**Long-reach six-axis industrial robot arm**

**Who and why**
- System integrators order it from our catalogue for cells that weld, seal and glue large parts.
- Today they put a small robot on a floor track, which costs space and accuracy.

**Work**
- Payload 16 kg, centred 150 mm ahead of the tool flange and 120 mm off its axis.
- A further 35 kg of equipment rides on the arm near the elbow.
- Reach 3,102 mm from the upright axis to the wrist centre, with no dead sector round the base.
- Each axis moving alone: at least 70°/s for the first three, 140°/s for the last three.
- Repeatability ±0.1 mm.
- The front 400 mm, rolling on its own axis, enters a 200 mm round opening.

**Size and site**
- Floor-mounted, about 700 kg.
- Footprint of the base at most 1.0 × 0.8 m, connectors included.
- Halls at 10 to 45 °C. IP64, and IP65 at the wrist.

**Must fit**
- Tool face to ISO 9409-1-50-7-M6.
- Separate control cabinet on 400 V three-phase.

**Safety and service**
- It holds its pose when power fails.
- If the control drives an axis past its travel at full speed, nothing structural breaks.
- A failed motor is changed on site without dismantling the arm or wrist. The axis is then re-zeroed with a hand-held probe.

**Volume and cost**
- 300 a year.
- Parts and assembly under €22,000, without the cabinet.
- Processes and suppliers are open.

## Design

**What three metres does to the shoulder**

I split the reach as 350 mm from the upright axis to the shoulder, 1,200 mm of link arm, and a forearm whose wrist centre lies 1,545 mm ahead of the elbow and 145 mm above it. Straightened, that is 350 + 1,200 + √(1,545² + 145²) = 3,102 mm.

The payload is small, but its lever isn't: 157 N × 3.06 m is 480 N m at the shoulder. With the arm's own weight and 35 kg on the elbow, I estimate 2,970 N m at A2 and 610 N m at A3.

A balancing cylinder would relieve A2. It would also add weight, joints and cost, and take up room behind the column. A 19 N m motor through 225:1 at 85 % gives 3,630 N m, a fifth more than A2 has to hold, so I leave the cylinder out. I also consider driving the elbow from the shoulder through a parallel rod. That takes a 14 kg motor off the elbow and saves 14 × 9.81 × 1.2 = 165 N m, about 6 %, but the rod limits how far the arm folds. The motor stays at the elbow.

A1 and A2 each have a 6 kW motor and the same size of cycloidal reducer, at 180:1 and 225:1. A3 has 2.5 kW and a smaller reducer, also 225:1. Each reducer brings its own angular-contact bearings, which become the joint. A planetary gear without such bearings would need a separate slewing bearing, with another seat and seal. With about 300 kg beyond the shoulder, A1's bearing sees roughly 2,970 + 2,950 × 0.35 = 4,000 N m of tilt at rest, before the column's own share. That is to be confirmed with the reducer's supplier.

I allow half a second to reach full speed. These are estimates of need against drive:

- A1: 3,600 N m to accelerate, against a peak of 7,260.
- A2: 5,500 against 9,080.
- A3: 610 to hold against 1,080 rated; 1,150 against 2,700.
- A4: 54 to hold against 130; 165 against 330.
- A5: 54 against 87; 128 against 204.
- A6: 157 N × 0.12 m = 19 against 44; 32 against 96.

**Keeping the motors out of the wrist**

Three wrist motors of 5.3 kg weigh as much as the payload. Moved from behind the elbow to the wrist, they would shift 157 N forward by about 1.87 m and add 290 N m. A3 would then hold 900 of its 1,080 N m. Each motor is also 108 mm square, which won't group inside a 200 mm opening. They stay behind the elbow, where they are easy to change and no wire has to enter the wrist.

Three nested shafts, Ø50, Ø30 and Ø10, carry the motion forward. Unsupported, the Ø10 rod would whirl at about 440 rpm, and the motors run at 3,000. Bearings every 490 mm lift that to about 5,000. Warmed by 30 K, the aluminium arm grows 0.5 mm more than its steel shafts, so only the rear bearing locates them. The outer tube's other two bearings slide in their seats.

A4 has a strain-wave reducer of 80:1. A5 has a 20:22 bevel pair and 100:1. A6 passes two mitre pairs and three spur gears before its 80:1. The A5 bevels have 0.1 mm of backlash at 22 mm radius. Behind 100:1, that moves a load 330 mm away by 0.015 mm. The price of this layout is that the wrist axes are coupled, and the controller must correct for it.

**Iron below, aluminium above**

At 300 a year, sand patterns pay and die-casting tools don't. Welded boxes would need stress relief before their bearing faces are machined. Base, column and link arm are ductile iron. In the middle the link arm is a box of about 224 × 141 mm with 13 mm walls. Taken as a plain box of 515 cm³, it sees at most 30 MPa in a hit on A2's stop, 80 kN × 0.195 m = 15,600 N m. So stiffness governs there, and aluminium would bend about 2.4 times as far.

From the elbow outward, weight costs more. The forearm's 8 mm tube is about 6 kg in A356 and would be 17 kg in iron. Arm housing, forearm and the main wrist castings are therefore A356. It is used as cast, so I limit the screw preload in it and, from the forearm outward, let dowels carry torque. The wrist housing is turned from 6061 tube, because one straight bore then centres both its neighbours. Both flange faces of the link arm are ground in one clamping, which keeps A2 and A3 parallel.

**Stopping more than a full turn**

No dead sector means at least ±180° at A1, and a fixed stop can't allow that. A dog under the column therefore pushes a loose ring round by a buffer, until the ring's window meets a lug on the base. The range is ±185°, and the stop comes 1° later. I estimate 1,570 J at full speed and stretch. The crush buffer takes 40 kN × 42 mm = 1,680 J, and its 40 kN at 180 mm radius is 7,200 N m.

At A2 and A3 a lug on the link arm meets polyurethane buffers. A5 has two small crush buffers beside the wrist's neck. A4 and A6 have no hard stop: with no wire inside the wrist, overrunning only turns them further. An integrator's own tool hose isn't protected by that.

**Cables and covers**

The supply enters at the back of the base, in two sheet-steel boxes. One holds the power connector and earth bar, the other the board that reads the six resolvers. A Ø48 conduit rolls in a loop between the pedestal and a sheet drum. That keeps it within the footprint. Beyond the plate it forks into two of Ø37.5, and one runs through the hollow link arm.

**Building and servicing it**

The A1 reducer and dog go under the column, which is lowered onto the base over the ring. The link arm is screwed on through its open lower cup, and the finished arm through the upper one. The wrist is built aside and pushed onto the three shafts, whose splines and key engage in turn. Belts, wrist motors and covers follow. Each motor comes out on four screws; the two belts are reached through windows. Every axis has a zero gauge that drops into a notch, so a probe restores zero after a change.

**Check against the brief**

The model doesn't yet have the overrun monitor for A1, A2, A3 and A5, the larger buffers and stronger buttress for A3, or the bolt-in locks for A2 and A3 that are called for below.

- Payload with 35 kg on the arm: to be tested. In the sums above every drive has a margin. Whether A2's motor stays cool enough over a working cycle at 45 °C has to be worked out.
- Reach: met, 3,102 mm. No dead sector: met, ±185°.
- Speeds: met at 3,000 rpm, with 100, 80, 80, 225, 164 and 257°/s against 70 and 140.
- Repeatability: to be tested. Resolvers sit only on the motors, so reducer play and wind-up go unseen. At full reach 0.1 mm is 7 arc seconds of A1, so I need its reducer's repeat error from the supplier; if that is more, A1 needs an encoder on its output.
- 200 mm opening: met. The straight wrist sweeps about 178 mm.
- Mass: to be tested. My tally is 718 kg, 3 % over. The buyer must say if that is still "about 700"; if not, the iron castings have to shed 18 kg.
- Footprint: met, 818 × 660 mm over the sockets, of 1,000 × 800; that leaves 182 mm for the plugs.
- Temperature, IP64 and IP65: to be tested.
- Tool face: met, with seven M6 and a 6 mm pin hole on Ø50 round a Ø31.5 recess. 400 V cabinet: met on the robot's side, with 400 V motors; the cabinet itself isn't designed here.
- Pose on power loss: met by the brakes. A2's gives 40 × 225 = 9,000 N m, A3's 12 × 225 = 2,700, and each of the wrist's at least 2.5 × 70 = 175.
- Overrun: missed while the drive keeps pushing, and to be tested with the drive cut at the hit. A1's motor can push with 7,260 N m, as much as its buffer resists, so a drive that keeps pushing would bottom it. Before release A1, A2, A3 and A5 still need a monitor of the motors' resolvers, separate from the control, that cuts the drive through the cabinet's stop circuit before a buffer is touched; a limit switch can't tell A1's +183° from −177°, and no wire enters the wrist for one on A5. A1 covers its last degree in 10 ms, so how early the monitor must trip has to be worked out, and may cost some of its 5° beyond ±180°. The buffers serve for one hit. A3's is at its limit, with 370 J in 37 cm³ at 10 J/cm³, so it must be larger. A1's has 7 % to spare and A2's 9 %, on energies still to be worked out from the final masses. Hits bring the iron to 210 MPa, below its yield of about 250, but A3's buttress to 115, where as-cast A356 yields near 85: the arm housing needs a T6 heat treatment or a thicker root there. A5's reducer sees an estimated 330 N m of the 369 it bears for a moment. Changing an A1 buffer means removing the skirt and front drum.
- Motor change and re-zeroing: missed for the motors of A2 and A3, where a prop alone isn't safe enough; otherwise met by layout. The axis must be propped first, as its brake comes out with the motor, and the first three axes drained of oil. A prop that slips would drop the arm on the fitter, so before release A2 and A3 each still need a bolt-in lock that holds at whatever angle the failed motor has left them, sized with a margin over the 2,970 and 610 N m that they hold. Where it bolts on, and how it grips anywhere in A2's 170° and A3's 278°, has to be worked out.
- Cost: not costed. Shared motors and reducers, sand castings and the missing balancer serve it. Quotes and assembly hours have yet to be added up against the €22,000.

design.py (build123d, millimetres) builds the pieces and their assembly, and ends with product, the parts list, where each made piece names the folder of its shop programs. Its other words: bodies: what moves as one, the first standing still; joins: how the copies of a body hold; joints: a tree, each at 0 in the pose drawn; couples: gears, screws, belts and cables; followers: pushed along until they touch; order: each copy with the way it comes from, and how far; show: about six seconds of the product at work; stands: false if it is held, hung or bolted down; mounted: what a wall, door or bench holds; pushed: stays until it is moved on; carries: the load of its use; yearly: how many are made in a year; spec: the ratings, loads, sizes and flows of such a product; drives: what moves each axis; tools: tool points with their payload; harnesses: wires and cables with their ends, holds and runs, cut to length. Part 1 of 5:

FILE: design.py
"""Long-reach six-axis industrial robot: 16 kg payload, 3102 mm reach to the wrist centre, about 700 kg."""

import math
from bisect import bisect
from functools import cache
from itertools import accumulate
from typing import NamedTuple

from build123d import *


PITCH = {3: 0.5, 4: 0.7, 5: 0.8, 6: 1, 8: 1.25, 10: 1.5, 12: 1.75, 16: 2, 20: 2.5}  # ISO 261, coarse
CLEAR = {3: 3.4, 4: 4.5, 5: 5.5, 6: 6.6, 8: 9, 10: 11, 12: 13.5, 16: 17.5}  # ISO 273, medium
HEAD = {3: (5.5, 2.5), 4: (7, 3), 5: (8.5, 4), 6: (10, 5), 8: (13, 6), 10: (16, 8), 12: (18, 10), 16: (24, 14)}  # ISO 4762: head, key
BEARINGS = {"6000": (10, 26, 8), "6005": (25, 47, 12), "6205": (25, 52, 15), "6800": (10, 19, 5), "6806": (30, 42, 7), "6906": (30, 47, 9), "6910": (50, 72, 12)}  # ISO 15
SLIP = 0.04  # a pilot is so much under its nominal size
TIGHT = 0.03  # a hole that slides over a dowel is so much over its pin, and a hub that slides on so much over its shaft
DRIVEN = 0.05  # the rubber case of a seal is so much over its seat
SNUG = 0.01  # a bearing's ring that turns under its load is so tight: m5, N7; the bearings have the wider clearance C3
CLOSE = 0.02  # H7 and h7: the seats of the main drives, of the wrist's two spigots and of outer rings that slide in are so much over their size, the main drives' spigots under it
BONDED = 0.03  # the gap for retaining compound
SEATS = {kind: (d - SNUG, width) for kind, (_, d, width) in BEARINGS.items()}
LEAD_IN = 0.5
EDGE = 0.3
X, Y, Z = Vector(1, 0, 0), Vector(0, 1, 0), Vector(0, 0, 1)
FLIP = Rot(180, 0, 0)


class Holes(NamedTuple):
    """Like holes in a face, whose z points out of the metal. kind: drill, tap or ream. sunk: a counterbore's diameter and depth."""

    face: Plane
    at: list
    d: float
    depth: float
    kind: str = "drill"
    through: bool = False
    sunk: tuple = (0, 0)


class Seat(NamedTuple):
    """A bore with a flat floor and a lead-in, at the origin of a face."""

    face: Plane
    d: float
    depth: float
    lead: float = LEAD_IN


class Steps(NamedTuple):
    """A turned piece along z: (diameter, from, to) of each step, outside and inside."""

    outer: list
    inner: list = []
    edge: float = EDGE


class Motor(NamedTuple):
    """A servomotor with an IEC 60072 flange."""

    side: float
    corners: float
    flange: float
    pilot: float
    circle: float
    screw: int
    hole: float
    stator: float
    brake: float
    length: float
    shaft: float
    reach: float
    key: float
    socket: int


class Reducer(NamedTuple):
    """A two-stage cycloidal reducer with its main bearings."""

    d: float
    flange: float
    circle: float
    screw: int
    screws: int
    pilot: float
    body: float
    back: float
    carrier: float
    front: float
    boss: float
    out_circle: float
    out_screw: int
    motor_at: float
    wall: float


class Buffer(NamedTuple):
    """A round buffer on a stud."""

    d: float
    length: float
    stud: int


class Stop(NamedTuple):
    """The buffer stops of a main axis: the joint's face, the lug's angles on it at the ends of the range and for mastering, its radius, the buffer, the radius of the gauge holder's flat, how deep the abutments are rooted, and how far the buffers lie over the face."""

    joint: Plane
    ends: tuple
    zero: float
    at: float
    d: float
    length: float
    stud: int
    flat: float
    root: float
    lift: float


class Bevel(NamedTuple):
    """A straight bevel gear about z, with its apex at the origin."""

    teeth: int
    mate: int
    face: float
    module: float = 2


def face(origin, out, x=None):
    """The plane at origin that looks along out."""
    return Plane(origin, x_dir=x or (Y if abs(out.X) > 0.9 else X), z_dir=out)


def polar(r, angle):
    return r * math.cos(math.radians(angle)), r * math.sin(math.radians(angle))


def ring(d, count, start=None):
    """Evenly spaced points on a pitch circle; they straddle the x axis unless start is given."""
    return [polar(d / 2, (180 / count if start is None else start) + k * 360 / count) for k in range(count)]


def radial(r, angle, z):
    """A face on a cylinder about z."""
    return face((*polar(r, angle), z), Vector(*polar(1, angle)), Z)


def tapped(on, at, size, depth, through=False):
    return Holes(on, at, size, depth, "tap", through)


def cleared(on, at, size, depth, sunk=(0, 0)):
    return Holes(on, at, CLEAR[size], depth, "drill", True, sunk)


def dowel_seats(on, at, pin, through=0):
    """Reamed holes into which dowels are pressed by half their length."""
    return Holes(on, at, pin[0] - 0.02, through or pin[1] / 2, "ream", bool(through))


def dowel_holes(on, at, pin, through=0):
    """Reamed holes that slide over dowels."""
    return Holes(on, at, pin[0] + TIGHT, through or pin[1] / 2 + 0.5, "ream", bool(through))


def milled(pilot):
    """The seat of a pilot, with room for the scatter of milling round."""
    return pilot + (0.12 if pilot > 100 else 0.06)


MIDDLE = [(0, 0)]
DOG_DOWEL, ARM_DOWEL, WRIST_DOWEL, SMALL_DOWEL, LONG_DOWEL = DOWELS = (16, 40), (6, 20), (5, 16), (4, 10), (4, 28)  # ISO 2338

# ---- Axes
A2_OUT, A2_HEIGHT = 350, 815
LINK_LENGTH = 1200
ARM_OFFSET, ARM_LENGTH = 145, 1545
FLANGE_AT = 158
LOAD_CENTRE = (150, 120)  # of the rated payload: ahead of the flange, and off its axis
LINK_SIDE = 125  # the link arm's flange faces, right of the middle plane
RANGE = {"A1": (-185, 185), "A2": (-135, 35), "A3": (-120, 158), "A4": (-350, 350), "A5": (-130, 130), "A6": (-350, 350)}
POSE = {"A1": 70, "A2": -125, "A3": 100, "A4": -90, "A5": 0, "A6": 0}
OVERRUN = 1  # degrees from the end of a range to its buffer
MASTERING = {"A1": 90, "A2": -90, "A3": 90, "A4": -90}  # here each zero gauge stands over its notch; those of A5 and A6 do at 0

# ---- Motors and main reducers
MAIN_MOTOR = Motor(190, 240, 18, 180, 215, 12, 13.5, 185, 243, 285, 32, 58, 10, 23)
ELBOW_MOTOR = Motor(155, 190, 14, 130, 165, 10, 11, 115, 160, 195, 24, 50, 8, 23)
WRIST_MOTOR = Motor(108, 132, 10, 80, 100, 6, 7, 90, 128, 162, 16, 50, 5, 17)
MOTOR_PILOT, MOTOR_SCREW = 4, 30
SOCKET_RISE, SOCKET_REACH = 19, 30
SOCKET_MOUTH = face((SOCKET_REACH, 0, SOCKET_RISE), X)
MAIN_REDUCER = Reducer(325, 30, 304, 12, 16, 284, 270, 62, 245, 63, 130, 190, 16, 93, 27)
ELBOW_REDUCER = Reducer(244, 22, 226, 10, 12, 208, 194, 45, 182, 47, 90, 140, 12, 158, 30)
REDUCER_PILOT, CARRIER_BOSS, CARRIER_SCREWS = 20, 6, 12
PLUG_THREAD, WRIST_PLUG = 12, 8
PLUGS = {PLUG_THREAD: (12, 17, 3), WRIST_PLUG: (6, 12, 2.5)}  # length, and the head's diameter and height
CORD, GROOVE, LIP_SEAL = 2.5, (3.4, 2), 8  # O-rings and their grooves, ISO 3601; section of the lip seals

# ---- Buffer stops of A2 and A3: a lug on the link arm crushes a buffer against a cast abutment. The buffers of all axes are changed after a hit
LUG_HALF, STOP_DRAFT, STOP_CLEAR = 8, 1.5, 4  # degrees; and how far the abutments stand outside the gauge holder's flat
CRUSH, BUFFER_STUD, BUFFER_RIM = 0.45, 14, 2  # hard polyurethane takes 10 J a cm3 within this share of its length


def stop_frames(stop):
    """For each end of the range: the joint's face, turned so that x lies along the lug's flank at half the stroke; the way along y to the abutment."""
    lead = CRUSH * stop.length / 2
    turn = OVERRUN + LUG_HALF + math.degrees(math.atan(lead / (stop.at - stop.d / 2)))
    return [(Plane(stop.joint.location * Rot(0, 0, angle + way * turn)), way, stop.length - lead) for angle, way in zip(stop.ends, (-1, 1))]


def buffer_threads(stop):
    faces = [Plane(on.location * Pos(stop.at, way * reach, stop.d / 2 + stop.lift) * Rot(way * (90 - STOP_DRAFT), 0, 0)) for on, way, reach in stop_frames(stop)]
    return [tapped(on, MIDDLE, stop.stud, BUFFER_STUD + 3) for on in faces]


# ---- Zero gauges: a probe is screwed onto a cartridge, and pushes its pin onto the next link and into a notch there
GAUGE_THREAD, GAUGE_REACH, GAUGE_STROKE, GAUGE_GAP, NOTCH = 8, 9, 5.5, 1.5, 1.5
HOLDER_FOOT, HOLDER_THICK, HOLDER_ARM, HOLDER_REACH = (46, 10), 10, 16, 26
A4_CASE_CIRCLE, A4_DOWEL_AT = 132, 65
HOLDER_RADIUS, HOLDER_SPREAD = polar(A4_CASE_CIRCLE / 2, 15)  # on A4 the holder shares two of the reducer's screws
HOLDER_SOLE = face((0, 0, HOLDER_THICK / 2), Y, -X)
HOLDER_SCREWS, HOLDER_PIN = [(-HOLDER_SPREAD, 0), (HOLDER_SPREAD, 0)], [(0, A4_DOWEL_AT - HOLDER_RADIUS)]
HOLDER_HOLES = cleared(HOLDER_SOLE.offset(HOLDER_FOOT[1]), HOLDER_SCREWS, 5, HOLDER_FOOT[1])
HOLDER_DOWEL = dowel_holes(face(HOLDER_SOLE.origin, -Y), HOLDER_PIN, SMALL_DOWEL)
HOLDER_GAUGE = tapped(Plane.XY.offset(HOLDER_THICK), [(0, HOLDER_REACH)], GAUGE_THREAD, HOLDER_THICK, True)


def holder_place(stop):
    """The gauge holder stands on a flat of the joint's drum, flush with its face."""
    return stop.joint.location * Rot(0, 0, stop.zero - 90) * Pos(0, stop.flat) * Rot(0, 180, 0)


def holder_fixings(stop):
    on = Plane(holder_place(stop) * HOLDER_SOLE.location)
    return tapped(on, HOLDER_SCREWS, 5, 12), dowel_seats(on, HOLDER_PIN, SMALL_DOWEL)


# ---- Hose and its clamps
HOSES = {"trunk": (36, 48), "limb": (28, 37.5)}  # bore and outside of the conduit in the base, and of those beyond it
CLAMP_HEIGHT, CLAMP_FOOT = 35, (64, 24, 6)
CLAMP_SCREWS = [(-22, 0), (22, 0)]
CLAMP_PAD = (68, 28)
GLAND_D, GLAND_FLANGE, GLAND_LENGTH, GLAND_HOLE, GLAND_BOSS = 78, 5, 18, 54, 84
GLAND_SCREWS = ring(66, 4)


def along_circle(r, angle, z, out):
    """A level face on a circle about z, with x along the circle."""
    return face((*polar(r, angle), z), out, Vector(*polar(1, angle + 90)))


# ---- Column
PLATE_D, PLATE_UNDER, PLATE_STEP, PLATE_EDGE, PLATE_CROWN = 596, 475, 492, 510, 524
SKIRT_D, SKIRT_FROM, SKIRT_TO, SKIRT_SCREWS_AT, SKIRT_TURN = 564, 365, 491, 483, 90
SHOULDER_D, SHOULDER_LEFT = 340, 120
WELL_D, HUB_D, SCOOP_R, COLUMN_WALL = 256, 318, 224, 13
COLUMN_FLOOR = PLATE_CROWN + 4
COLUMN_DRAINS = Holes(face((0, 0, PLATE_UNDER), -Z), [(240, 0), (-176, 0)], 9, COLUMN_FLOOR - PLATE_UNDER, through=True)  # water that runs into the motor's well leaves ahead of the hub and behind it
A1_FACE = face((0, 0, PLATE_UNDER), -Z, -X)
A2_FACE = face((A2_OUT, MAIN_REDUCER.front - LINK_SIDE, A2_HEIGHT), -Y, Z)
# At full speed and stretch A2 brings 880 J, and gravity 380 J more: 9 J a cm3 of buffer and 80 kN, which is 170 MPa in the link arm and 180 MPa in the abutment
A2_STOP = Stop(face(A2_FACE.origin, -Y), (-RANGE["A2"][1], -RANGE["A2"][0]), -MASTERING["A2"], 195, 50, 70, 10, 166, -A2_FACE.origin.Y, BUFFER_RIM)
BUFFER_ROOM = 8  # round the rear buffer, for it to swell into
LINK_RELIEF = (300, 252, 65)  # length and width of the room that the link arm needs on the crushed rear buffer, and its floor over the joint's face
COLUMN_ROWS = [  # x, y from and to, z from and to, fullness, height of the widest line
    (-222, -20, 45, 470, 560, 3, 520),
    (-190, -68, 92, 455, 615, 3, 530),
    (-140, -132, 138, 445, 678, 4, 540),
    (-80, -160, 162, 440, 750, 5, 550),
    (0, -166, 166, 440, 830, 5, 560),
    (90, -160, 158, 440, 900, 5, 580),
    (170, -140, 140, 455, 940, 4.5, 620),
    (240, -105, 120, 497, 955, 4, 680),
    (300, -80, 106, 560, 958, 3.5, 740),
    (370, -50, 92, 640, 935, 3, 785),
    (430, -30, 70, 715, 880, 3, 800),
]
WINDOW_AT, WINDOW, WINDOW_SLANT = (100, 630), (130, 56), 56
LIFT_PAD_AT, LIFT_PAD, LIFT_PAD_OUT, LIFT_BOSS = (-30, 650), (46, 90), 176, 36
LIFT_FACES = [face((LIFT_PAD_AT[0], way * LIFT_PAD_OUT, LIFT_PAD_AT[1]), Y * way) for way in (-1, 1)]
LIFT_HOLES = [tapped(on, [(0, -30), (0, 0), (0, 30)], 12, LIFT_BOSS, True) for on in LIFT_FACES]
EYE_BOSS, EYE_HOLE = 88, tapped(face((A2_OUT, 0, A2_HEIGHT + SHOULDER_D / 2 + 1), Z), MIDDLE, 12, 18)  # for a lifting eye
PAD_TOP = 520
HOOD, HOOD_WALL, HOOD_CORNER, HOOD_ROUND, HOOD_EAR, HOOD_MOUTH, HOOD_DRAFT = (150, 112, 98), 3, 25, 18, 4, 60, 1.5
HOOD_FACE = along_circle(264, 211, PAD_TOP, Z)
HOOD_PAD, HOOD_WASHER = (192, 116), (12, 6.4, 1.6)
HOOD_SCREWS = [(-84, -22), (-84, 22), (84, -22)]
HOOD_HOLES = tapped(HOOD_FACE, HOOD_SCREWS, 6, 13)
RISER, RISER_IN = (144, 54), 25  # the slot through which the harness rises
LOOP_R = 234  # the harness's track round the pedestal, outside the stop dog
UPPER_CLAMP = along_circle(LOOP_R - 12, 165, PLATE_UNDER, -Z)
PLATE_CLAMP = face((80, -250, PAD_TOP), Z)
OUTLET = face((128, 168, 668), Y)  # where the cables of A1 and A2 come out
OUTLET_HOLES = tapped(OUTLET, GLAND_SCREWS, 5, 13)
EARTH_BOSS, COLUMN_EARTH = 18, tapped(face((60, 170, 620), Y), MIDDLE, 6, 12)
COLUMN_CLAMP_HOLES = [tapped(on, CLAMP_SCREWS, 6, 13) for on in (UPPER_CLAMP, PLATE_CLAMP)]
STOP_TURN, DOG_AT = 80, 186  # the column's stop dog, and at A1 = 0 the base's lug, lie at this angle
GAUGE_STEM, STEM_THREAD, STEM_BOSS, STEM_GAP = 16, 20, 40, 2  # the gauge of A1 is guided in the plate, and reaches down through the dog without touching it
A1_GAUGE = along_circle(DOG_AT, STOP_TURN, PLATE_CROWN + 2, Z)
A1_GAUGE_HOLE = tapped(A1_GAUGE, MIDDLE, STEM_THREAD, 12)
A1_GAUGE_GUIDE = Holes(A1_GAUGE, MIDDLE, GAUGE_STEM + CLOSE, A1_GAUGE.origin.Z - PLATE_UNDER, "ream", True)
PLATE_PILOT_HOLES = [Holes(on, at, 5, on.origin.Z - PLATE_UNDER, through=True) for on, at in ((along_circle(266, 90, PAD_TOP, Z), MIDDLE), (PLATE_CLAMP, CLAMP_SCREWS), (HOOD_FACE, HOOD_SCREWS[1:2]))]


def drive_features(on, gear, motor, plug_at):
    """What a casting has for a main drive: the reducer's seat and threads; the motor's pilot, and its threads, which end short of the oil; the plugs' threads."""
    rear = face(on.offset(-gear.motor_at).origin, -on.z_dir, on.x_dir)
    return {
        "seat": Seat(on, gear.pilot + CLOSE, REDUCER_PILOT + 2, 1),
        "case": tapped(on, ring(gear.circle, gear.screws), gear.screw, 26),
        "pilot": Seat(rear, motor.pilot + CLOSE, gear.wall, 0),
        "motor": tapped(rear, ring(motor.circle, 4), motor.screw, MOTOR_SCREW - motor.flange + 3),
        "plug": tapped(rear, [(plug_at, 0), (-plug_at, 0)], PLUG_THREAD, gear.wall, True),
    }


A1_DRIVE, A2_DRIVE = (drive_features(on, MAIN_REDUCER, MAIN_MOTOR, 110) for on in (A1_FACE, A2_FACE))
MOTOR_PAD_D, MOTOR_PAD = 244, 2

# ---- Base, with its back toward -x
FOOT_D, FOOT_HEIGHT, FOOT_LAND, FOOT_RELIEF = 660, 32, 76, 6
FOOT_BACK = 269  # the foot is flat behind, where the boxes sit, so that it fits the mill
DRUM_D, DRUM_TO, DRUM_SCREWS_AT = 536, 470, 43
SHEET, DRUM_SHEET = 2, 3
DRUM_SPIGOT, DRUM_SPIGOT_WALL = 54, 18
SHELL_SPAN, SHELL_SCREWS = 179.6, (-81, -27, 27, 81)  # degrees
SHELL_HOLE = 7
PEDESTAL_D, PEDESTAL_TOP_D, PEDESTAL_WALL, PEDESTAL_ROOF = 356, 336, 22, 92
ROOF_DISH, ROOF_HAUNCH = (78, 52), (112, 44)  # radius and height of the recess under the roof's middle, and of the haunch round it
HAND_HOLE, HAND_FACE = 120, face((PEDESTAL_D / 2, 0, 200), X)  # behind the front drum, for the drain plug of A1
BASE_TOP = PLATE_UNDER - MAIN_REDUCER.front
# Trailing stop of A1: the column's dog takes a ring along by one of the two buffers on its tongue, until the end of the ring's window meets a lug on the base
# At full speed and stretch A1 brings 1570 J: a crush buffer takes it at an even 40 kN in 40 mm or 13 degrees, which is 190 MPa in the corners of ring and dog and 210 MPa at the lug's root
RING_NECK, RING_D, RING_THICK, RING_PLATES, RING_PLAY = 220, 308, 20, 3, 0.5
RING_FLOOR = BASE_TOP - RING_PLATES * RING_THICK - RING_PLAY
RING_FACE = face((0, 0, RING_FLOOR), Z, Vector(*polar(1, STOP_TURN)))
BASE_LUG = (129, 153, 20, 7)  # radii, half angle and corners
DOG_POST, DOG_FOOT, DOG_HEIGHT, DOG_STEP, DOG_DRAFT = (157, 206, 12, 3), (165, 206, 26, 3), 121, 50, 1.1
DOG_HAUNCH = {0: (167, 204, 15.5, 3), 12: (169, 202, 11.5, 3)}  # sections, by their height over the foot
A1_BUFFER, A1_BUFFER_AT, A1_BUFFER_TURN = Buffer(50, 90, 10), 180, 30  # they lie open, with room to swell, and are unscrewed once skirt and front drum are off
A1_BUFFER_FRAMES = [(Rot(0, 0, 180 - way * A1_BUFFER_TURN), way) for way in (1, -1)]  # x through a buffer's middle, and the way along y to the tongue
TONGUE_TURN = DOG_POST[2] + A1_BUFFER_TURN + math.degrees(math.atan(A1_BUFFER.length / 2 / DOG_POST[0]))  # the dog touches a buffer when it is so far from the tongue
RING_TRAVEL = RANGE["A1"][1] + OVERRUN - 180 + TONGUE_TURN
RING_THREADS = [tapped(Plane(on * Pos(A1_BUFFER_AT, way * A1_BUFFER.length / 2, RING_THICK / 2) * Rot(way * 90, 0, 0)), MIDDLE, A1_BUFFER.stud, BUFFER_STUD + 3) for on, way in A1_BUFFER_FRAMES]
RING_PIN = (10, RING_PLATES * RING_THICK)
RING_PIN_HOLES = Holes(Plane.XY.offset(RING_THICK), [polar(132, a) for a in (-100, 100)], RING_PIN[0], RING_THICK, through=True)
DOG_FACE = face((0, 0, PLATE_UNDER), -Z, RING_FACE.x_dir)
DOG_SCREWS, DOG_PINS = ([polar(DOG_AT, way * angle) for way in (-1, 1)] for angle in (20, 8))
DOG_THREADS, DOG_SEATS = tapped(DOG_FACE, DOG_SCREWS, 16, 28), dowel_seats(DOG_FACE, DOG_PINS, DOG_DOWEL)
DOG_HOLES = [
    cleared(Plane.XY.offset(DOG_STEP), DOG_SCREWS, 16, DOG_STEP, (26, 14)), dowel_holes(face((0, 0, 0), -Z), DOG_PINS, DOG_DOWEL),
    Holes(Plane.XY.offset(DOG_HEIGHT), [(DOG_AT, 0)], GAUGE_STEM + 4, DOG_HEIGHT, through=True),
]
A1_NOTCH, NOTCH_RIB = along_circle(DOG_AT, STOP_TURN + MASTERING["A1"], RING_FLOOR, Z).rotated((0, 0, 90)), (50, 24)  # the zero of A1 is cut in a rib of the pedestal, in one clamping with the reducer's face
RIB_TOP, RIB_NOTCH = Plane(A1_NOTCH.location * Pos((NOTCH_RIB[0] - NOTCH_RIB[1]) / 2, 0)), 28
BASE_FACE = Plane.XY.offset(BASE_TOP)
BASE_SEAT = Seat(BASE_FACE, milled(MAIN_REDUCER.boss), CARRIER_BOSS + 1, 1)
BASE_CARRIER = cleared(face((0, 0, BASE_TOP - PEDESTAL_ROOF), -Z), ring(MAIN_REDUCER.out_circle, CARRIER_SCREWS), 16, PEDESTAL_ROOF, (28, 8))
BASE_PLUG = Holes(BASE_CARRIER.face.offset(-ROOF_DISH[1]), MIDDLE, PLUG_THREAD, PEDESTAL_ROOF - ROOF_DISH[1] - BASE_SEAT.depth, "tap", True, BASE_CARRIER.sunk)
ANCHOR_CIRCLE = 600
ANCHORS = Holes(Plane.XY.offset(FOOT_HEIGHT), [polar(ANCHOR_CIRCLE / 2, a) for a in (45, 90, 135, 225, 270, 315)], 24, FOOT_HEIGHT, "drill", True, (42, 2))
FLOOR_PINS = Holes(ANCHORS.face, [polar(ANCHOR_CIRCLE / 2, a) for a in (112.5, 247.5)], 20, FOOT_HEIGHT, "ream", True)
BASE_DRAINS = Holes(ANCHORS.face, ring(430, 4, 0), 9, FOOT_HEIGHT - FOOT_RELIEF, through=True)
LOWER_CLAMP = along_circle(LOOP_R - 18, 140, DRUM_SPIGOT, Z)
BASE_CLAMP_HOLES = tapped(LOWER_CLAMP, CLAMP_SCREWS, 6, 13)
SHELL_ANGLES = [half + a for half in (0, 180) for a in SHELL_SCREWS]
DRUM_HOLES = [tapped(radial(DRUM_D / 2 - DRUM_SHEET, a, DRUM_SCREWS_AT), MIDDLE, 6, DRUM_SPIGOT_WALL + 1, True) for a in SHELL_ANGLES]
SKIRT_HOLES = [tapped(radial(SKIRT_D / 2 - SHEET, a + SKIRT_TURN, SKIRT_SCREWS_AT), MIDDLE, 6, 13) for a in SHELL_ANGLES]

# ---- Connector box and board box
BOX, BOX_BEND, BOX_LIP, BOX_LIFT, BOX_GAP = (190, 150, 130), 2, 14, 4, 2
BOX_SEAM, BOX_RELIEF = 0.2, 1  # the corners are filled with seam sealer, which is not drawn
LID_FOAM, LID_OPENING, LID_SPACER = 6, (156, 130), (7, 4.3, 4)  # the spacers let the foam be squeezed by a third
BOX_PLACES = [Pos(-FOOT_BACK - BOX[0] / 2, way * (BOX[1] + BOX_GAP) / 2, BOX_LIFT) for way in (1, -1)]
BOX_FRONT, BOX_REAR = face((BOX[0] / 2 - SHEET, 0, 0), -X, -Y), face((-BOX[0] / 2, 0, 0), -X, -Y)
BOX_SCREWS = [(-28, 14), (28, 14)]
BOX_THREADS = [tapped(Plane(place * BOX_FRONT.offset(-SHEET).location), BOX_SCREWS, 8, 17) for place in BOX_PLACES]
INLET_AT, INLET_ANGLE = DRUM_SPIGOT + CLAMP_HEIGHT - BOX_LIFT, -17
BOX_INLET = BOX_FRONT.shift_origin((BOX[0] / 2 - SHEET, 0, INLET_AT))
BOX_SOCKET = BOX_REAR.shift_origin((-BOX[0] / 2, 0, 75))
BOX_PROBE = BOX_REAR.shift_origin((-BOX[0] / 2, -42, 75))
GROMMET_AT, GROMMET_HOLE, GROMMET_BORE = (-45, 98), 32, 17  # the plugs pass the bare hole, and the split grommet goes in after them
LID_SCREWS = [(x, y) for x in (-86, 86) for y in (-58, 58)]
POWER_CUT, POWER_SCREWS = (82, 35), [(x, y) for x in (-51.5, 51.5) for y in (-16, 16)]  # heavy-duty connector, size 16B
DATA_CUT, PROBE_CUT, DATA_SCREWS = 20, 14, ring(28, 4)  # M23 and M12 flange sockets
CLINCH, CLINCH_SHANK = {3: (4.2, 6.3, 1.5), 4: (5.4, 7.9, 2), 5: (6.4, 8.7, 2)}, 0.9  # self-clinching nuts: shank, body, height
LID_HOLE, LID_HOLES = 5, Holes(Plane.XY.offset(BOX[2]), LID_SCREWS, CLINCH[4][0], SHEET, through=True)
INLET_HOLES = Holes(BOX_INLET, GLAND_SCREWS, CLINCH[5][0], SHEET, through=True)
POWER_HOLES = Holes(BOX_SOCKET, POWER_SCREWS, CLINCH[4][0], SHEET, through=True)
DATA_HOLES, PROBE_HOLES = (Holes(on, DATA_SCREWS, CLINCH[3][0], SHEET, through=True) for on in (BOX_SOCKET, BOX_PROBE))
EARTH_AT, LOCK_WASHER, EARTH_LUG = (-5, 52), (11, 6.4, 0.7), 0.8
EARTH_BAR, EARTH_FOOT, EARTH_SPAN, EARTH_TERMINALS, EARTH_PITCH = (132, 12, 12), 4, 118, 16, 6
LID_WASHER = (8, 4.3, 0.5)  # serrated: they earth the lids
BOX_WASHER = (15, 8.4, 0.8)  # serrated: they earth the base and the board box from the connector box
EARTH_HOLES = Holes(Plane.XY.offset(SHEET), [(EARTH_AT[0] + way * EARTH_SPAN / 2, EARTH_AT[1]) for way in (-1, 1)], 6, SHEET, through=True)
BOARD, BOARD_THICK, BOARD_HOLE, BOARD_LIFT, STANDOFF_D = (160, 110), 1.6, 3.2, 10, 4.2
BOARD_SCREWS = [(x, y) for x in (-74, 0, 74) for y in (-49, 49)]
STANDOFF_HOLES = Holes(Plane.XY.offset(SHEET), BOARD_SCREWS, STANDOFF_D, SHEET, through=True)
BOARD_HEADERS, DATA_HEADER, PROBE_HEADER = [(-61 + 22 * k, -37) for k in range(6)], (-60, 40), (-64, 18)  # pin 1 of each

# ---- Link arm: x along it, z outward from its flange faces
LINK_BACK, LINK_PARTING, LINK_FULL = 7, 36, (5.5, 6)
LOWER_CUP, UPPER_CUP = (162, 140, 30), (134, 116, 26)  # outer and inner radius, floor
LOWER_RIM, UPPER_RIM = (58, 98), (52, 88)  # height of the rim at the tip and at the axis
LINK_ROWS = [(80, 152, 126), (160, 134, 143), (260, 122, 148), (600, 112, 148), (950, 107, 145), (1050, 113, 139), (1130, 127, 117)]  # x, half width, height
LINK_ROOM = [(40, 110, 33, 92), (160, 112, 33, 128), (260, 108, 31, 135), (420, 103, 20, 135), (600, 99, 20, 135), (950, 94, 22, 132), (1050, 94, 27, 124), (1150, 90, 29, 88)]  # x, half width, floor, roof
LINK_PADS = (256, 194)
LINK_FACET, LINK_WALL = face((0, -52, 148), Vector(0, *polar(1, 128))), 13  # the bevel along its front edge
LINK_NOSE = [(-135, -33), (24, -102, 8), (24, -140), (-135, -140)]  # the front wall runs on into the upper cup
LINK_FACES = [face((x, 0, 0), -Z) for x in (0, LINK_LENGTH)]
LINK_FLOORS = [face((x, 0, cup[2]), Z) for x, cup in ((0, LOWER_CUP), (LINK_LENGTH, UPPER_CUP))]
LINK_GEARS = (MAIN_REDUCER, ELBOW_REDUCER)
LINK_SEATS = [Seat(on, milled(gear.boss), CARRIER_BOSS + 1, 1) for on, gear in zip(LINK_FACES, LINK_GEARS)]
LINK_SUMP = (40, 10)
LINK_CARRIERS = [cleared(on, ring(gear.out_circle, CARRIER_SCREWS), gear.out_screw, on.origin.Z, (HEAD[gear.out_screw][0] + 4, 2)) for on, gear in zip(LINK_FLOORS, LINK_GEARS)]
LINK_PLUGS = [Holes(on, MIDDLE, PLUG_THREAD, on.origin.Z - LINK_SUMP[1], "tap", True, (20, 2)) for on in LINK_FLOORS]
LINK_EARTH = Holes(face((*polar(120, 30), LOWER_CUP[2] + 6), Z), MIDDLE, 6, 15, "tap", False, (22, 2))
LINK_CLAMPS = [face((x, 0, 126), -Z) for x in (340, 760)]
LINK_CLAMP_HOLES = [cleared(face((on.origin.X, 0, 150), Z), CLAMP_SCREWS, 6, 24, (12, 9)) for on in LINK_CLAMPS]

# ---- Arm housing: the origin on A3, x along the forearm
A3_FACE = face((0, ELBOW_REDUCER.front - LINK_SIDE, 0), -Y, -Z)
A3_DRIVE = drive_features(A3_FACE, ELBOW_REDUCER, ELBOW_MOTOR, 88)
BUTTRESS_R, BUTTRESS_FILLETS, BUTTRESS_FOOT = (127, 186), (4, 12), 16  # inside and outside
# A3 brings 370 J with gravity: 10 J a cm3 of buffer and 46 kN, which is 115 MPa at the root of the one buttress that backs both buffers
A3_STOP = Stop(face(A3_FACE.origin, -Y), (180 + RANGE["A3"][0], 180 + RANGE["A3"][1]), 180 + MASTERING["A3"], 144, 36, 36, 8, 126, 36, BUTTRESS_FILLETS[1])
LINK_STOPS = (A2_STOP, A3_STOP)
LINK_LUGS = [face(on.origin + X * way * stop.at + Z * (GAUGE_GAP - gear.front), -Z, X * way) for on, way, stop, gear in zip(LINK_FACES, (1, -1), LINK_STOPS, LINK_GEARS)]  # their tips, with x away from the axis
ELBOW_D, ELBOW_TUBE_D, ARM_WALL = 256, 224, 11
ARM_ROWS = [  # x, y from and to, z from and to, fullness
    (-180, -72, 72, -56, 222, 3.5),
    (-100, -72, 72, -98, 226, 3.5),
    (0, -72, 72, -132, 228, 3.5),
    (90, -72, 72, -114, 229, 3.5),
    (200, -73, 73, -34, 229, 3.2),
    (300, -80, 80, 44, 229, 2.4),
    (370, -82, 82, 64, 226, 2),
]
COLLAR_D, COLLAR_FROM, ARM_FRONT, COLLAR_BORE = 174, 335, 465, 116
ARM_BACK, BELT_FLOOR, BELT_CASE_TO, REAR_WALL_TO = -228, -180, -167, -156
BELT_PITCH, BELT_LENGTH, BELT_WIDTH, BELT_BACK, PULLEY_TEETH = 5, 510, 12, 1, 44  # 5M belt
BELT_CENTRES = (BELT_LENGTH - PULLEY_TEETH * BELT_PITCH) / 2
MOTOR_SPREAD = 57
MOTOR_DROP = math.sqrt(BELT_CENTRES**2 - MOTOR_SPREAD**2)
REAR_FACE = face((ARM_BACK, 0, ARM_OFFSET), -X, -Y)  # x to the right, y up
WRIST_MOTORS = {"A4": (MOTOR_SPREAD, -MOTOR_DROP), "A5": (-MOTOR_SPREAD, -MOTOR_DROP), "A6": (0, 0)}
BELT_CASE = [(0, 0, 84), (*WRIST_MOTORS["A5"], 62), (0, -143, 62), (*WRIST_MOTORS["A4"], 62)]  # the circles that its outline is drawn round
BELT_RIM, MOTOR_PLATE = 18, 12
BELT_SIDE = math.degrees(math.acos((BELT_CASE[0][2] - BELT_CASE[1][2]) / BELT_CENTRES) - math.atan2(MOTOR_DROP, MOTOR_SPREAD))  # the lean of the case's flat sides
BELT_WINDOW, BELT_COVER, BELT_GASKET, BELT_GASKET_GAP = (34, 62, 8), (48, 90, 6), 2, 1.7  # each belt is led on, and its tension measured, through a window
BELT_WINDOWS = [Plane(Pos(-203, 0, ARM_OFFSET) * Rot(way * (90 - BELT_SIDE), 0, 0) * Pos(0, -way * 86, BELT_CASE[0][2])) for way in (1, -1)]
BELT_COVER_SCREWS = [(x, y) for x in (-16, 16) for y in (-38, 38)]
BELT_COVER_HOLES = [tapped(on, BELT_COVER_SCREWS, 4, 10) for on in BELT_WINDOWS]
PLATE_SCREWS = [(0, 75), (0, -196), *[(way * x, y) for x, y in ((58, 48), (81, -11), (105, -155)) for way in (-1, 1)]]
ARM_PLATE_HOLES = tapped(REAR_FACE, PLATE_SCREWS, 6, 17)
ARM_PLATE_PILOTS = Holes(REAR_FACE, [at for at in PLATE_SCREWS if abs(at[0]) > 90], 5, BELT_CASE_TO - ARM_BACK + 1, through=True)
PLATE_FACE = Plane.XY.offset(MOTOR_PLATE)
PLATE_HOLES = cleared(PLATE_FACE, PLATE_SCREWS, 6, MOTOR_PLATE, (11, 6.5))
DOWELS_AT = [(-72, 20), (72, 20)]  # they set the A6 motor in line with its shaft
ARM_DOWELS, PLATE_DOWELS = dowel_seats(REAR_FACE, DOWELS_AT, ARM_DOWEL), dowel_holes(PLATE_FACE, DOWELS_AT, ARM_DOWEL, MOTOR_PLATE)
TAKE_UP, MOTOR_WASHER = 1, (10, 5.3, 1)  # on screws a size under their holes, the belted motors shift so far each way to tension their belts
PLATE_PILOTS = [Seat(face((*at, MOTOR_PLATE), Z), milled(WRIST_MOTOR.pilot) if axis == "A6" else WRIST_MOTOR.pilot + 2 * TAKE_UP, MOTOR_PLATE) for axis, at in WRIST_MOTORS.items()]
PLATE_MOTOR_HOLES = {axis: tapped(seat.face, ring(WRIST_MOTOR.circle, 4), 6 if axis == "A6" else 5, MOTOR_PLATE, True) for axis, seat in zip(WRIST_MOTORS, PLATE_PILOTS)}
SHAFT_WAY = 64
KEEPER_SEAT = Seat(REAR_FACE.offset(ARM_BACK - BELT_FLOOR), 96, 2, 0)  # three washers keep the bearing that locates the long shafts
ARM_BEARING = Seat(KEEPER_SEAT.face.offset(-KEEPER_SEAT.depth), *SEATS["6910"])
KEEPER_HOLES = tapped(ARM_BEARING.face, ring(81, 3, 90), 4, 9)
FRONT_FACE = face((ARM_FRONT, 0, ARM_OFFSET), X)
FOREARM_PILOT = 124
ARM_SEAT = Seat(FRONT_FACE, milled(FOREARM_PILOT), 12, 1)
FOREARM_CIRCLE = 157
FOREARM_SCREWS = ring(FOREARM_CIRCLE, 8)  # the forearm's flanges and the motor plate are set in liquid sealant, which is not drawn
ARM_FOREARM_HOLES = tapped(FRONT_FACE, FOREARM_SCREWS, 8, 24)
ARM_FOREARM_DOWEL = dowel_seats(FRONT_FACE, ring(FOREARM_CIRCLE, 1, 0), ARM_DOWEL)  # each flange from here to the tool is clocked by a dowel
BROW_FROM, BROW_ROUND, BROW_WIDTH, BROW_OUT = (95, 194), ((262, 148), (315, 88)), 16, 86  # the lip over the hose's way into the arm
CROSSING_AT, CROSSING_OUT = (255, 78), 84
CROSSINGS = [face((CROSSING_AT[0], way * CROSSING_OUT, CROSSING_AT[1]), Y * way) for way in (-1, 1)]
CROSSING_HOLES = [tapped(on, GLAND_SCREWS, 5, 13) for on in CROSSINGS]
CROSSING_PILOTS = [Holes(on, GLAND_SCREWS, 5 - PITCH[5], 52, through=True) for on in CROSSINGS]
SADDLE, SADDLE_D, SADDLE_FOOT = (34, 14, 9), 20, 4  # mounts for cable ties on the left side
SADDLES_AT, SADDLE_OUT, SADDLE_HEIGHT = (50, -130), 76, 150
SADDLE_HOLES = [tapped(face((x, SADDLE_OUT, SADDLE_HEIGHT), Y), MIDDLE, 6, 10) for x in SADDLES_AT]
ARM_EARTH = tapped(face((170, SADDLE_OUT, 60), Y), MIDDLE, 6, 12)
ARM_PILOTS = [Holes(face((SADDLES_AT[1], way * SADDLE_OUT, SADDLE_HEIGHT), Y * way), MIDDLE, 5, 28, through=True) for way in (-1, 1)]  # the casting is clamped through them
ARM_BLANK, BLANK_SUNK = tapped(ARM_PILOTS[0].face, MIDDLE, 6, 20, True), 7  # a tie mount's screw shuts the left one, a set screw the right
LOAD_PADS, LOAD_PAD, LOAD_TOP = (-140, 190), [(-30, 0, 12), (0, 0, 14), (30, 0, 12), (0, 0, 14)], 244
LOAD_FACES = [face((x, 0, LOAD_TOP), Z, Y) for x in LOAD_PADS]
LOAD_HOLES = tapped(Plane.XY.offset(LOAD_TOP), [(x, y) for x in LOAD_PADS for y in (-28, 28)], 8, 16)

# ---- Forearm: z along it from the arm housing's face
WRIST_FROM = -300  # the wrist's mounting face, from the wrist centre
FOREARM = ARM_LENGTH + WRIST_FROM - ARM_FRONT
FOREARM_D, FOREARM_FLANGES, FOREARM_SPIGOTS, FOREARM_WALL = (138, 116), (25, 15), (10, 5), 8
WRIST_D, WRIST_BORE = 142, 116
WRIST_CIRCLE = 130
WRIST_SCREWS = ring(WRIST_CIRCLE, 8)
FOREARM_HOLES = [cleared(Plane.XY.offset(FOREARM_FLANGES[0]), FOREARM_SCREWS, 8, FOREARM_FLANGES[0]), cleared(face((0, 0, FOREARM - FOREARM_FLANGES[1]), -Z), WRIST_SCREWS, 6, FOREARM_FLANGES[1])]
FOREARM_DOWELS = [dowel_holes(holes.face, ring(circle, 1, 0), pin, holes.depth) for holes, circle, pin in zip(FOREARM_HOLES, (FOREARM_CIRCLE, WRIST_CIRCLE), (ARM_DOWEL, WRIST_DOWEL))]
FOREARM_SEATS = [Seat(on, BEARINGS["6910"][1] + CLOSE, BEARINGS["6910"][2] + 1) for on in (face((0, 0, -FOREARM_SPIGOTS[0]), -Z), Plane.XY.offset(FOREARM + FOREARM_SPIGOTS[1]))]

# ---- Wrist: the origin at its centre, x along A4, y along A5
A4_CASE_AT, A4_CASE_FLANGE, A4_OUTPUT_AT, A4_INPUT_AT = -175, 18, -137, -224
A4_CASE_SCREWS = ring(A4_CASE_CIRCLE, 12)
A4_OUTPUT_SCREWS = [at for at in ring(102, 16) if abs(at[0]) > 40]  # those that a driver reaches past the head
WRIST_HOUSING = Steps([(WRIST_D, 0, A4_CASE_AT - WRIST_FROM)], [(WRIST_BORE + CLOSE, 0, A4_CASE_AT - WRIST_FROM)], 1)  # one bore centres the A4 reducer on the forearm's front bearing
WRIST_HOUSING_HOLES = [tapped(face((0, 0, 0), -Z), WRIST_SCREWS, 6, 17), tapped(Plane.XY.offset(A4_CASE_AT - WRIST_FROM), A4_CASE_SCREWS, 5, 14)]
WRIST_HOUSING_DOWELS = [dowel_seats(WRIST_HOUSING_HOLES[0].face, FOREARM_DOWELS[1].at, WRIST_DOWEL), dowel_seats(WRIST_HOUSING_HOLES[1].face, [(0, A4_DOWEL_AT)], SMALL_DOWEL)]
FLUTE, FLUTES_AT, FLUTE_ANGLES = (68, 12, 4), 84, range(30, 360, 60)  # length, width and depth
FLUTES = [radial(WRIST_D / 2 - FLUTE[2], angle, FLUTES_AT) for angle in FLUTE_ANGLES]
BODY_FLANGE_D, BODY_FLANGE_TO, BODY_CONE_D, NECK_D, NECK_FROM = 114, -126, 82, 62, -103
GAUGE_EAR = 18  # the gauge of A4 sits in an ear of the wrist body, out of the swing's way, and looks back at a notched block on the reducer's case
A4_GAUGE = tapped(face((BODY_FLANGE_TO, -HOLDER_RADIUS, 0), X), MIDDLE, GAUGE_THREAD, BODY_FLANGE_TO - A4_OUTPUT_AT, True)
A4_BLOCK, BLOCK_HEIGHT = face((0, HOLDER_RADIUS - HOLDER_THICK / 2, A4_CASE_AT + A4_CASE_FLANGE - WRIST_FROM), Y, -X), 19
BLOCK_NOTCH = face((0, BLOCK_HEIGHT, HOLDER_THICK / 2), Y, Z)
HEAD_R, HEAD_HALF, HEAD_SMALL_R, TRUNNION_TO = 54, 32, 40, 48
TRUNNION_D = BEARINGS["6906"][0] + SNUG
BODY_FACE, HEAD_FACE = face((A4_OUTPUT_AT, 0, 0), -X), face((0, HEAD_HALF, 0), Y)
WAVE_PILOT = 4
PINION_BEARINGS_AT, RELIEF_TO = (29, 118), 44
MITRE_BEARINGS_AT, MITRE_TO, MITRE_KEY_AT = (20, 38), 56.3, 50  # the shanks end inside their hubs with the thinnest shim too, so that the end screws clamp
MITRE_SEAT_TO = MITRE_BEARINGS_AT[1] + BEARINGS["6800"][2]
BODY_SEATS = [  # the pinion's locating bearing, the relief between the two, and the one that floats
    Seat(BODY_FACE, BEARINGS["6205"][1] + CLOSE, -A4_OUTPUT_AT - PINION_BEARINGS_AT[1]),
    Seat(face((-PINION_BEARINGS_AT[1], 0, 0), -X), 47.5, PINION_BEARINGS_AT[1] - RELIEF_TO, 0),
    Seat(face((-RELIEF_TO, 0, 0), -X), BEARINGS["6005"][1] + CLOSE, RELIEF_TO - 14, 0),
]
BODY_HOLES = cleared(face((BODY_FLANGE_TO, 0, 0), X), A4_OUTPUT_SCREWS, 5, BODY_FLANGE_TO - A4_OUTPUT_AT)
# The dowels of the three reducers' outputs are pressed into wrist body, side arm and tool flange on an anvil, and slide into the reducers, whose bearings so take no press force
BODY_DOWEL = dowel_seats(BODY_FACE, [(0, 51)], WRIST_DOWEL, BODY_HOLES.depth)
A5_CASE_CIRCLE, A5_OUTPUT_CIRCLE, A6_CASE_CIRCLE = 96, 50, 82
A5_CASE_SCREWS, A5_OUTPUT_SCREWS, A5_OUTPUT_AT, A5_OUTPUT_D, A5_PILOT = ring(A5_CASE_CIRCLE, 8), ring(A5_OUTPUT_CIRCLE, 8), 66, 64, 66
WAVE_FLANGE = 12


def mitre_seats(x, through):
    """The seat of a mitre gear's two bearings, and the hole behind it."""
    return [Seat(face((x, -MITRE_BEARINGS_AT[0], 0), Y), BEARINGS["6800"][1] + CLOSE, MITRE_SEAT_TO - MITRE_BEARINGS_AT[0]), Seat(face((x, -MITRE_SEAT_TO, 0), Y), 17, through - MITRE_SEAT_TO, 0)]


HEAD_SEATS = [Seat(HEAD_FACE, milled(A5_PILOT), WAVE_PILOT + 0.5), Seat(HEAD_FACE, 50, HEAD_HALF + MITRE_BEARINGS_AT[0], 0), *mitre_seats(0, TRUNNION_TO)]
HEAD_HOLES, HEAD_DOWEL = tapped(HEAD_FACE, A5_CASE_SCREWS[:3] + A5_CASE_SCREWS[5:], 5, 14.5), dowel_seats(HEAD_FACE, ring(A5_CASE_CIRCLE, 1, 0), WRIST_DOWEL)
HEAD_SHORT_HOLES = tapped(HEAD_FACE, A5_CASE_SCREWS[3:5], 5, 10)  # these two lie over the pinion's bore, and end short of its oil
# The gears run in oil. A room is filled with a plug turned up, and drained with it down: the head has two, the swing's joined rooms one each
PLUG_SUNK = (14, 3)
HEAD_PLUGS = [Holes(face((0, 18, way * HEAD_R), Z * way), MIDDLE, WRIST_PLUG, 30, "tap", True, PLUG_SUNK) for way in (1, -1)]
# End stops of A5: at 130.5 degrees a flat of the bridge meets a crush buffer beside the neck, and the flats of neck and swing leave it 11 mm before any metal meets
# At full speed A5 carries 64 J, of which its gearing passes on 47. The buffer takes 63 J at an even 5.8 kN, which is 380 N m at the stop and 330 N m in the reducer, of the 369 that this bears for a moment
SWING_FREE, NECK_FLAT, NECK_FLAT_FROM, SWING_FLAT = 140, 28, -107, 28.5
NECK_BUFFER, NECK_STUD, NECK_LUG, NECK_LUG_AT, NECK_SEAT, NECK_SUNK = Buffer(20, 25, 6), 10, (36, 20, 16), (-66, 35), 14, (22, 8)

NECK_THREADS = [Holes(face((*NECK_LUG_AT, way * (NECK_SEAT + NECK_SUNK[1])), Z * way), MIDDLE, NECK_BUFFER.stud, NECK_SEAT + NECK_SUNK[1], "tap", True, NECK_SUNK) for way in (1, -1)]
CHEEK_IN, CHEEK_OUT, CHEEK_R, BRIDGE_AT, BRIDGE_R = 33, 47, 42, 83, 27
CHEEK = [(0, 0, CHEEK_R), (BRIDGE_AT, 0, BRIDGE_R)]
NOSE_D, NOSE_FROM, NOSE_AT, MITRE_WAY = 93, 104, 112, 35
SPUR_MODULE, SPUR_TEETH, SPUR_WIDTH, SPUR_AT, SPUR_BACKLASH = 1, (32, 48, 28), 8, 49, 0.06
IDLER_AT = SPUR_MODULE * (SPUR_TEETH[0] + SPUR_TEETH[1]) / 2
TRANSFER_AT = IDLER_AT + SPUR_MODULE * (SPUR_TEETH[1] + SPUR_TEETH[2]) / 2
COVER_FACE, SIDE_FACE, NOSE_FACE = face((0, -CHEEK_OUT, 0), -Y), face((0, CHEEK_OUT, 0), Y), face((NOSE_AT, 0, 0), X)
A6_CASE_SCREWS, A6_OUTPUT_SCREWS, A6_OUTPUT_AT, A6_PILOT = ring(A6_CASE_CIRCLE, 8), ring(42, 8), 143, 56
CHEEK_SEATS = [Seat(face((0, -CHEEK_IN, 0), Y), *SEATS["6906"]), Seat(face((0, -CHEEK_IN, 0), Y), 42, CHEEK_OUT - CHEEK_IN, 0)]
BRIDGE_SEATS = [Seat(face((TRANSFER_AT, CHEEK_OUT, 0), Y), milled(MITRE_WAY), CHEEK_OUT + MITRE_BEARINGS_AT[0]), *mitre_seats(TRANSFER_AT, CHEEK_OUT)]
NOSE_SEATS = [Seat(NOSE_FACE, milled(A6_PILOT), WAVE_PILOT + 0.5), Seat(NOSE_FACE, MITRE_WAY - 1, NOSE_AT - TRANSFER_AT - 3, 0)]
NOSE_HOLES, NOSE_DOWELS = tapped(NOSE_FACE, A6_CASE_SCREWS, 5, 14.5), dowel_seats(NOSE_FACE, [polar(A6_CASE_CIRCLE / 2, a) for a in (-10, 10)], (LONG_DOWEL[0], LONG_DOWEL[1] - WAVE_FLANGE))
OIL_WAY = Holes(COVER_FACE, [(TRANSFER_AT - 14, 0)], 4, CHEEK_OUT - MITRE_BEARINGS_AT[0], through=True)
IDLER_HOLE = Holes(COVER_FACE, [(IDLER_AT, 0)], 10, CHEEK_OUT - CHEEK_IN, "ream", True)
COVER_SCREWS = [(-35, 0), (5, 34), (5, -34), (76, 23.5), (76, -23.5), (103, 0)]
SIDE_SCREWS = [(92, 19), (92, -19), (103, 0)]
SWING_COVER_HOLES, SWING_SIDE_HOLES = tapped(COVER_FACE, COVER_SCREWS, 3, 8), tapped(SIDE_FACE, SIDE_SCREWS, 5, 12)
GEAR_ROOM = [(0, 0, 27), (IDLER_AT, 0, 27), (TRANSFER_AT, 0, 18), (IDLER_AT, 0, 27)]
COVER_HEIGHT, COVER_DEPTH, COVER_ROUND, GASKET, GASKET_GAP = 20, 14.5, 5, 1, 0.85
COVER_HOLES = cleared(Plane.XY.offset(COVER_HEIGHT), COVER_SCREWS, 3, COVER_HEIGHT, (6.5, 7.5))
COVER_PLUG = tapped(COVER_HOLES.face, [(IDLER_AT / 2, 0)], WRIST_PLUG, COVER_HEIGHT - COVER_DEPTH, True)
SIDE_R, SIDE_HEIGHT, SIDE_TAIL, SIDE_SPIGOT = 59, 29, 16, 3
SIDE_SEAT = Seat(face((0, 0, A5_OUTPUT_AT - CHEEK_OUT - 2), -Z), milled(A5_OUTPUT_D), 2)
SIDE_HOLES = [cleared(Plane.XY.offset(SIDE_HEIGHT), A5_OUTPUT_SCREWS, 5, SIDE_HEIGHT + CHEEK_OUT - A5_OUTPUT_AT, (10, 5)), cleared(Plane.XY.offset(SIDE_TAIL), SIDE_SCREWS, 5, SIDE_TAIL, (10, 1))]
A5_GAUGE = Holes(Plane.XY.offset(SIDE_HEIGHT), [(38, 0)], GAUGE_THREAD, SIDE_HEIGHT - SIDE_SEAT.face.origin.Z, "tap", True, (16, 4))
SIDE_PLUG = Holes(SIDE_HOLES[1].face, [(TRANSFER_AT, 0)], WRIST_PLUG, SIDE_TAIL + SIDE_SPIGOT, "tap", True, PLUG_SUNK)
# Four dowels at the reducer and two at the bridge carry the torque of A5 through the side arm: 3.3 and 5.7 kN each on the buffer
SWING_DOWELS = dowel_seats(SIDE_FACE, [(BRIDGE_AT + 1, -22.5), (BRIDGE_AT + 1, 22.5)], WRIST_DOWEL)
SIDE_DOWELS = [dowel_seats(SIDE_SEAT.face.offset(-SIDE_SEAT.depth), ring(A5_OUTPUT_CIRCLE, 4), WRIST_DOWEL, SIDE_HOLES[0].depth), dowel_holes(face((0, 0, 0), -Z), SWING_DOWELS.at, WRIST_DOWEL)]
WRIST_CORD, WRIST_GROOVE = 1.5, (2, 1.15)
WRIST_O_RINGS = {"A4 case": 120, "A4 output": 60, "A5 case": 72, "A6 case": 62, "Side arm": MITRE_WAY}  # bores; they keep the gears' oil in and water out
WRIST_SEALS = {"Pinion": (25, 45, 7), "Mitre": (12, 19, 5), "Trunnion": (30, 42, 4)}  # so do these lip seals where shafts leave: shaft, bore, width
PINION_SEAL_AT = 136  # its lip runs 3 mm behind the circlip's groove
TRUNNION_STEP, TRUNNION_END = CHEEK_IN + BEARINGS["6906"][2], 26  # behind its bearing the trunnion carries a hard, ground sleeve for the seal
TRUNNION_SLEEVE = Steps([(WRIST_SEALS["Trunnion"][0], TRUNNION_STEP, TRUNNION_TO)], [(TRUNNION_END, TRUNNION_STEP, TRUNNION_TO)], LEAD_IN)
END_CAP, END_WAY = (16, 4), 13  # the screw that holds a bevel gear in its wave generator goes in through the reducer's output, which a cap then shuts
FLANGE_THICK = FLANGE_AT - A6_OUTPUT_AT
TOOL_FLANGE = Steps([(63, 0, FLANGE_THICK)], [(20, 0, FLANGE_THICK - 6), (31.5, FLANGE_THICK - 6, FLANGE_THICK)], LEAD_IN)  # ISO 9409-1-50-7-M6
TOOL_FACE = Plane.XY.offset(FLANGE_THICK)
TOOL_HOLES = [tapped(TOOL_FACE, ring(50, 8, 0)[1:], 6, FLANGE_THICK, True), Holes(TOOL_FACE, ring(50, 8, 0)[:1], 6, FLANGE_THICK, "ream", True), cleared(TOOL_FACE, A6_OUTPUT_SCREWS, 4, FLANGE_THICK, (8, 6))]
TOOL_DOWEL = dowel_seats(face((0, 0, 0), -Z), [(17, 0)], SMALL_DOWEL)
TOOL_NOTCH = radial(TOOL_FLANGE.outer[0][0] / 2, 0, FLANGE_THICK / 2)
# The gauge of A6 looks at that notch from a bracket, which shares two of the reducer's screws and is dowelled to the swing housing
BRACKET_FOOT, BRACKET_POST, BRACKET_STEP, BRACKET_HEIGHT = (35.5, NOSE_D / 2, 30, 3), (35.5, NOSE_D / 2, 12, 2), 15, 28
BRACKET_SCREWS = A6_CASE_SCREWS[::7]
BRACKET_HOLES = [cleared(face((0, 0, 0), -Z), BRACKET_SCREWS, 5, BRACKET_STEP), dowel_holes(face((0, 0, 0), -Z), NOSE_DOWELS.at, (LONG_DOWEL[0], 2 * NOSE_DOWELS.depth))]
A6_GAUGE = Holes(radial(NOSE_D / 2, 0, 21.5), MIDDLE, GAUGE_THREAD, 11.5, "tap", True, (24, 3))

# ---- Gears of the wrist
BEVEL_BACKLASH, PRESSURE_ANGLE = 0.05, 20  # off each gear of a pair
SHIM = 0.5  # behind each bevel gear; its thickness is chosen to set the mesh
MITRE, PINION, WHEEL = Bevel(15, 15, 5.5), Bevel(20, 22, 6.5), Bevel(22, 20, 6.5)
SMALL_KEY, WHEEL_KEY_AT, WHEEL_SEAT = (3, 10, 1.8), 42, 28  # DIN 6885 A: width, length, depth in the shaft
SPLINE_MODULE, SPLINE_PLAY, SPLINE_POINT, SPLINE_TEETH = 0.8, 0.02, 3, {"A4": 52, "A5": 29}  # involute splines, centred on their flanks
SPLINE_D, SPLINE_BORE, SPLINE_ROOT = ({axis: round(SPLINE_MODULE * (teeth + more), 2) for axis, teeth in SPLINE_TEETH.items()} for more in (2, -1.5, -2.75))
PINION_NECK, PINION_TO, PINION_RAMP = (143, 152), 172, (0.7, 2)  # the ramp leads the seal's lip onto the journal
CLIP_AT, CLIP_GROOVE = PINION_BEARINGS_AT[1] + BEARINGS["6205"][2], (23.9, 1.3)  # DIN 471, 25 mm
MITRE_SHANK = [(12.8, 17, MITRE_BEARINGS_AT[0] - SHIM), (10 + SNUG, MITRE_BEARINGS_AT[0] - SHIM, MITRE_TO)]
WHEEL_SHANK = [(18, 22.5, WHEEL_SEAT - SHIM), (10 + SNUG, WHEEL_SEAT - SHIM, MITRE_TO)]
PINION_SHANK = [(31, 24.5, PINION_BEARINGS_AT[0] - SHIM), (25 + SNUG, PINION_BEARINGS_AT[0] - SHIM, PINION_NECK[0] + 1), (SPLINE_D["A5"], PINION_NECK[0] + 1, PINION_TO)]
PINION_BORES = (BEARINGS["6800"][1] + CLOSE, 17)
TOE_RECESS = 2.5
MITRE_END = tapped(Plane.XY.offset(MITRE_TO), MIDDLE, 4, 9)
END_WASHER = (12, 4.3, 1.6)  # DIN 7349: thick, as it spans the bore of a hub
SPUR_HUB, HUB_TO = SPUR_AT - MITRE_SEAT_TO, SPUR_AT + SPUR_WIDTH  # spur gears and wave generators slide onto their keys by hand, and an end screw clamps each
SPURS = {z: Steps([(12.8, -SPUR_HUB, 1 - SPUR_HUB), (16, 1 - SPUR_HUB, 0), (SPUR_MODULE * (z + 2), 0, SPUR_WIDTH)], [(10 + TIGHT, -SPUR_HUB, SPUR_WIDTH)]) for z in SPUR_TEETH[::2]}
IDLER = Steps([(SPUR_MODULE * (SPUR_TEETH[1] + 2), 0, SPUR_WIDTH + 1)], [(SEATS["6000"][0], 0, SPUR_WIDTH), (23, SPUR_WIDTH, SPUR_WIDTH + 1)])
IDLER_PIN = Steps([(10 + TIGHT, CHEEK_IN + 1, CHEEK_OUT), (13.5, CHEEK_OUT, SPUR_AT), (10 + SNUG, SPUR_AT, MITRE_TO)])
MITRE_SPACER = Steps([(WRIST_SEALS["Mitre"][0], 0, 13)], [(10 + SNUG + BONDED, 0, 13)])  # hard and ground; the retaining compound that fixes it also shuts the way under it
SEAL_SPACER = Steps([(WRIST_SEALS["Mitre"][1] - SLIP, 0, 7)], [(17, 0, 7)], 0)  # it keeps the seal on that track
PINION_SPACER = Steps([(31, 0, 77)], [(25.5, 0, 77)])
SMALL_KEYWAY, MOTOR_KEYWAY = (3, 6.5), (5, 10.3)  # DIN 6885: width, and depth from the axis

# ---- Long shafts and their pulleys, x from A3
# As the wrist is pushed on, the pointed splines find their hubs in turn: A4 30 mm from home, A5 20 mm; the A6 key follows at 10 mm
A4_HUB = Steps([(47.04, -230, -206), (49.5, -206, -194)], [(SPLINE_BORE["A4"], -230, -194)], 0.8)  # from the wrist centre, forward
A5_HUB = Steps([(34, 151, 205)], [(SPLINE_BORE["A5"], 151, 175), (29.9, 175, 205)], 0.8)  # from the wrist centre, backward
A4_SHAFT = (50, 46.2, -196, ARM_LENGTH + A4_HUB.outer[1][1])  # diameter, bore, from, to
A5_SHAFT = (30, 26.2, -232, ARM_LENGTH - A5_HUB.inner[1][1])
A6_SHAFT = (10, 0, -182, ARM_LENGTH - 60)
A4_BEARINGS_AT = [ARM_BEARING.face.origin.X, ARM_FRONT - FOREARM_SPIGOTS[0], ARM_FRONT + FOREARM + FOREARM_SPIGOTS[1] - BEARINGS["6910"][2]]
A5_BEARING_AT, TUBE_RAMP = A4_SHAFT[2] - BEARINGS["6906"][2], 2  # this one takes the belt's pull, in the bore of the A4 pulley; the ramps lead the O-rings in
A4_MOUTH, A5_MOUTH = ([(hollow / 2 + 0.4, start), (hollow / 2, start + TUBE_RAMP)] for _, hollow, start, _ in (A4_SHAFT, A5_SHAFT))
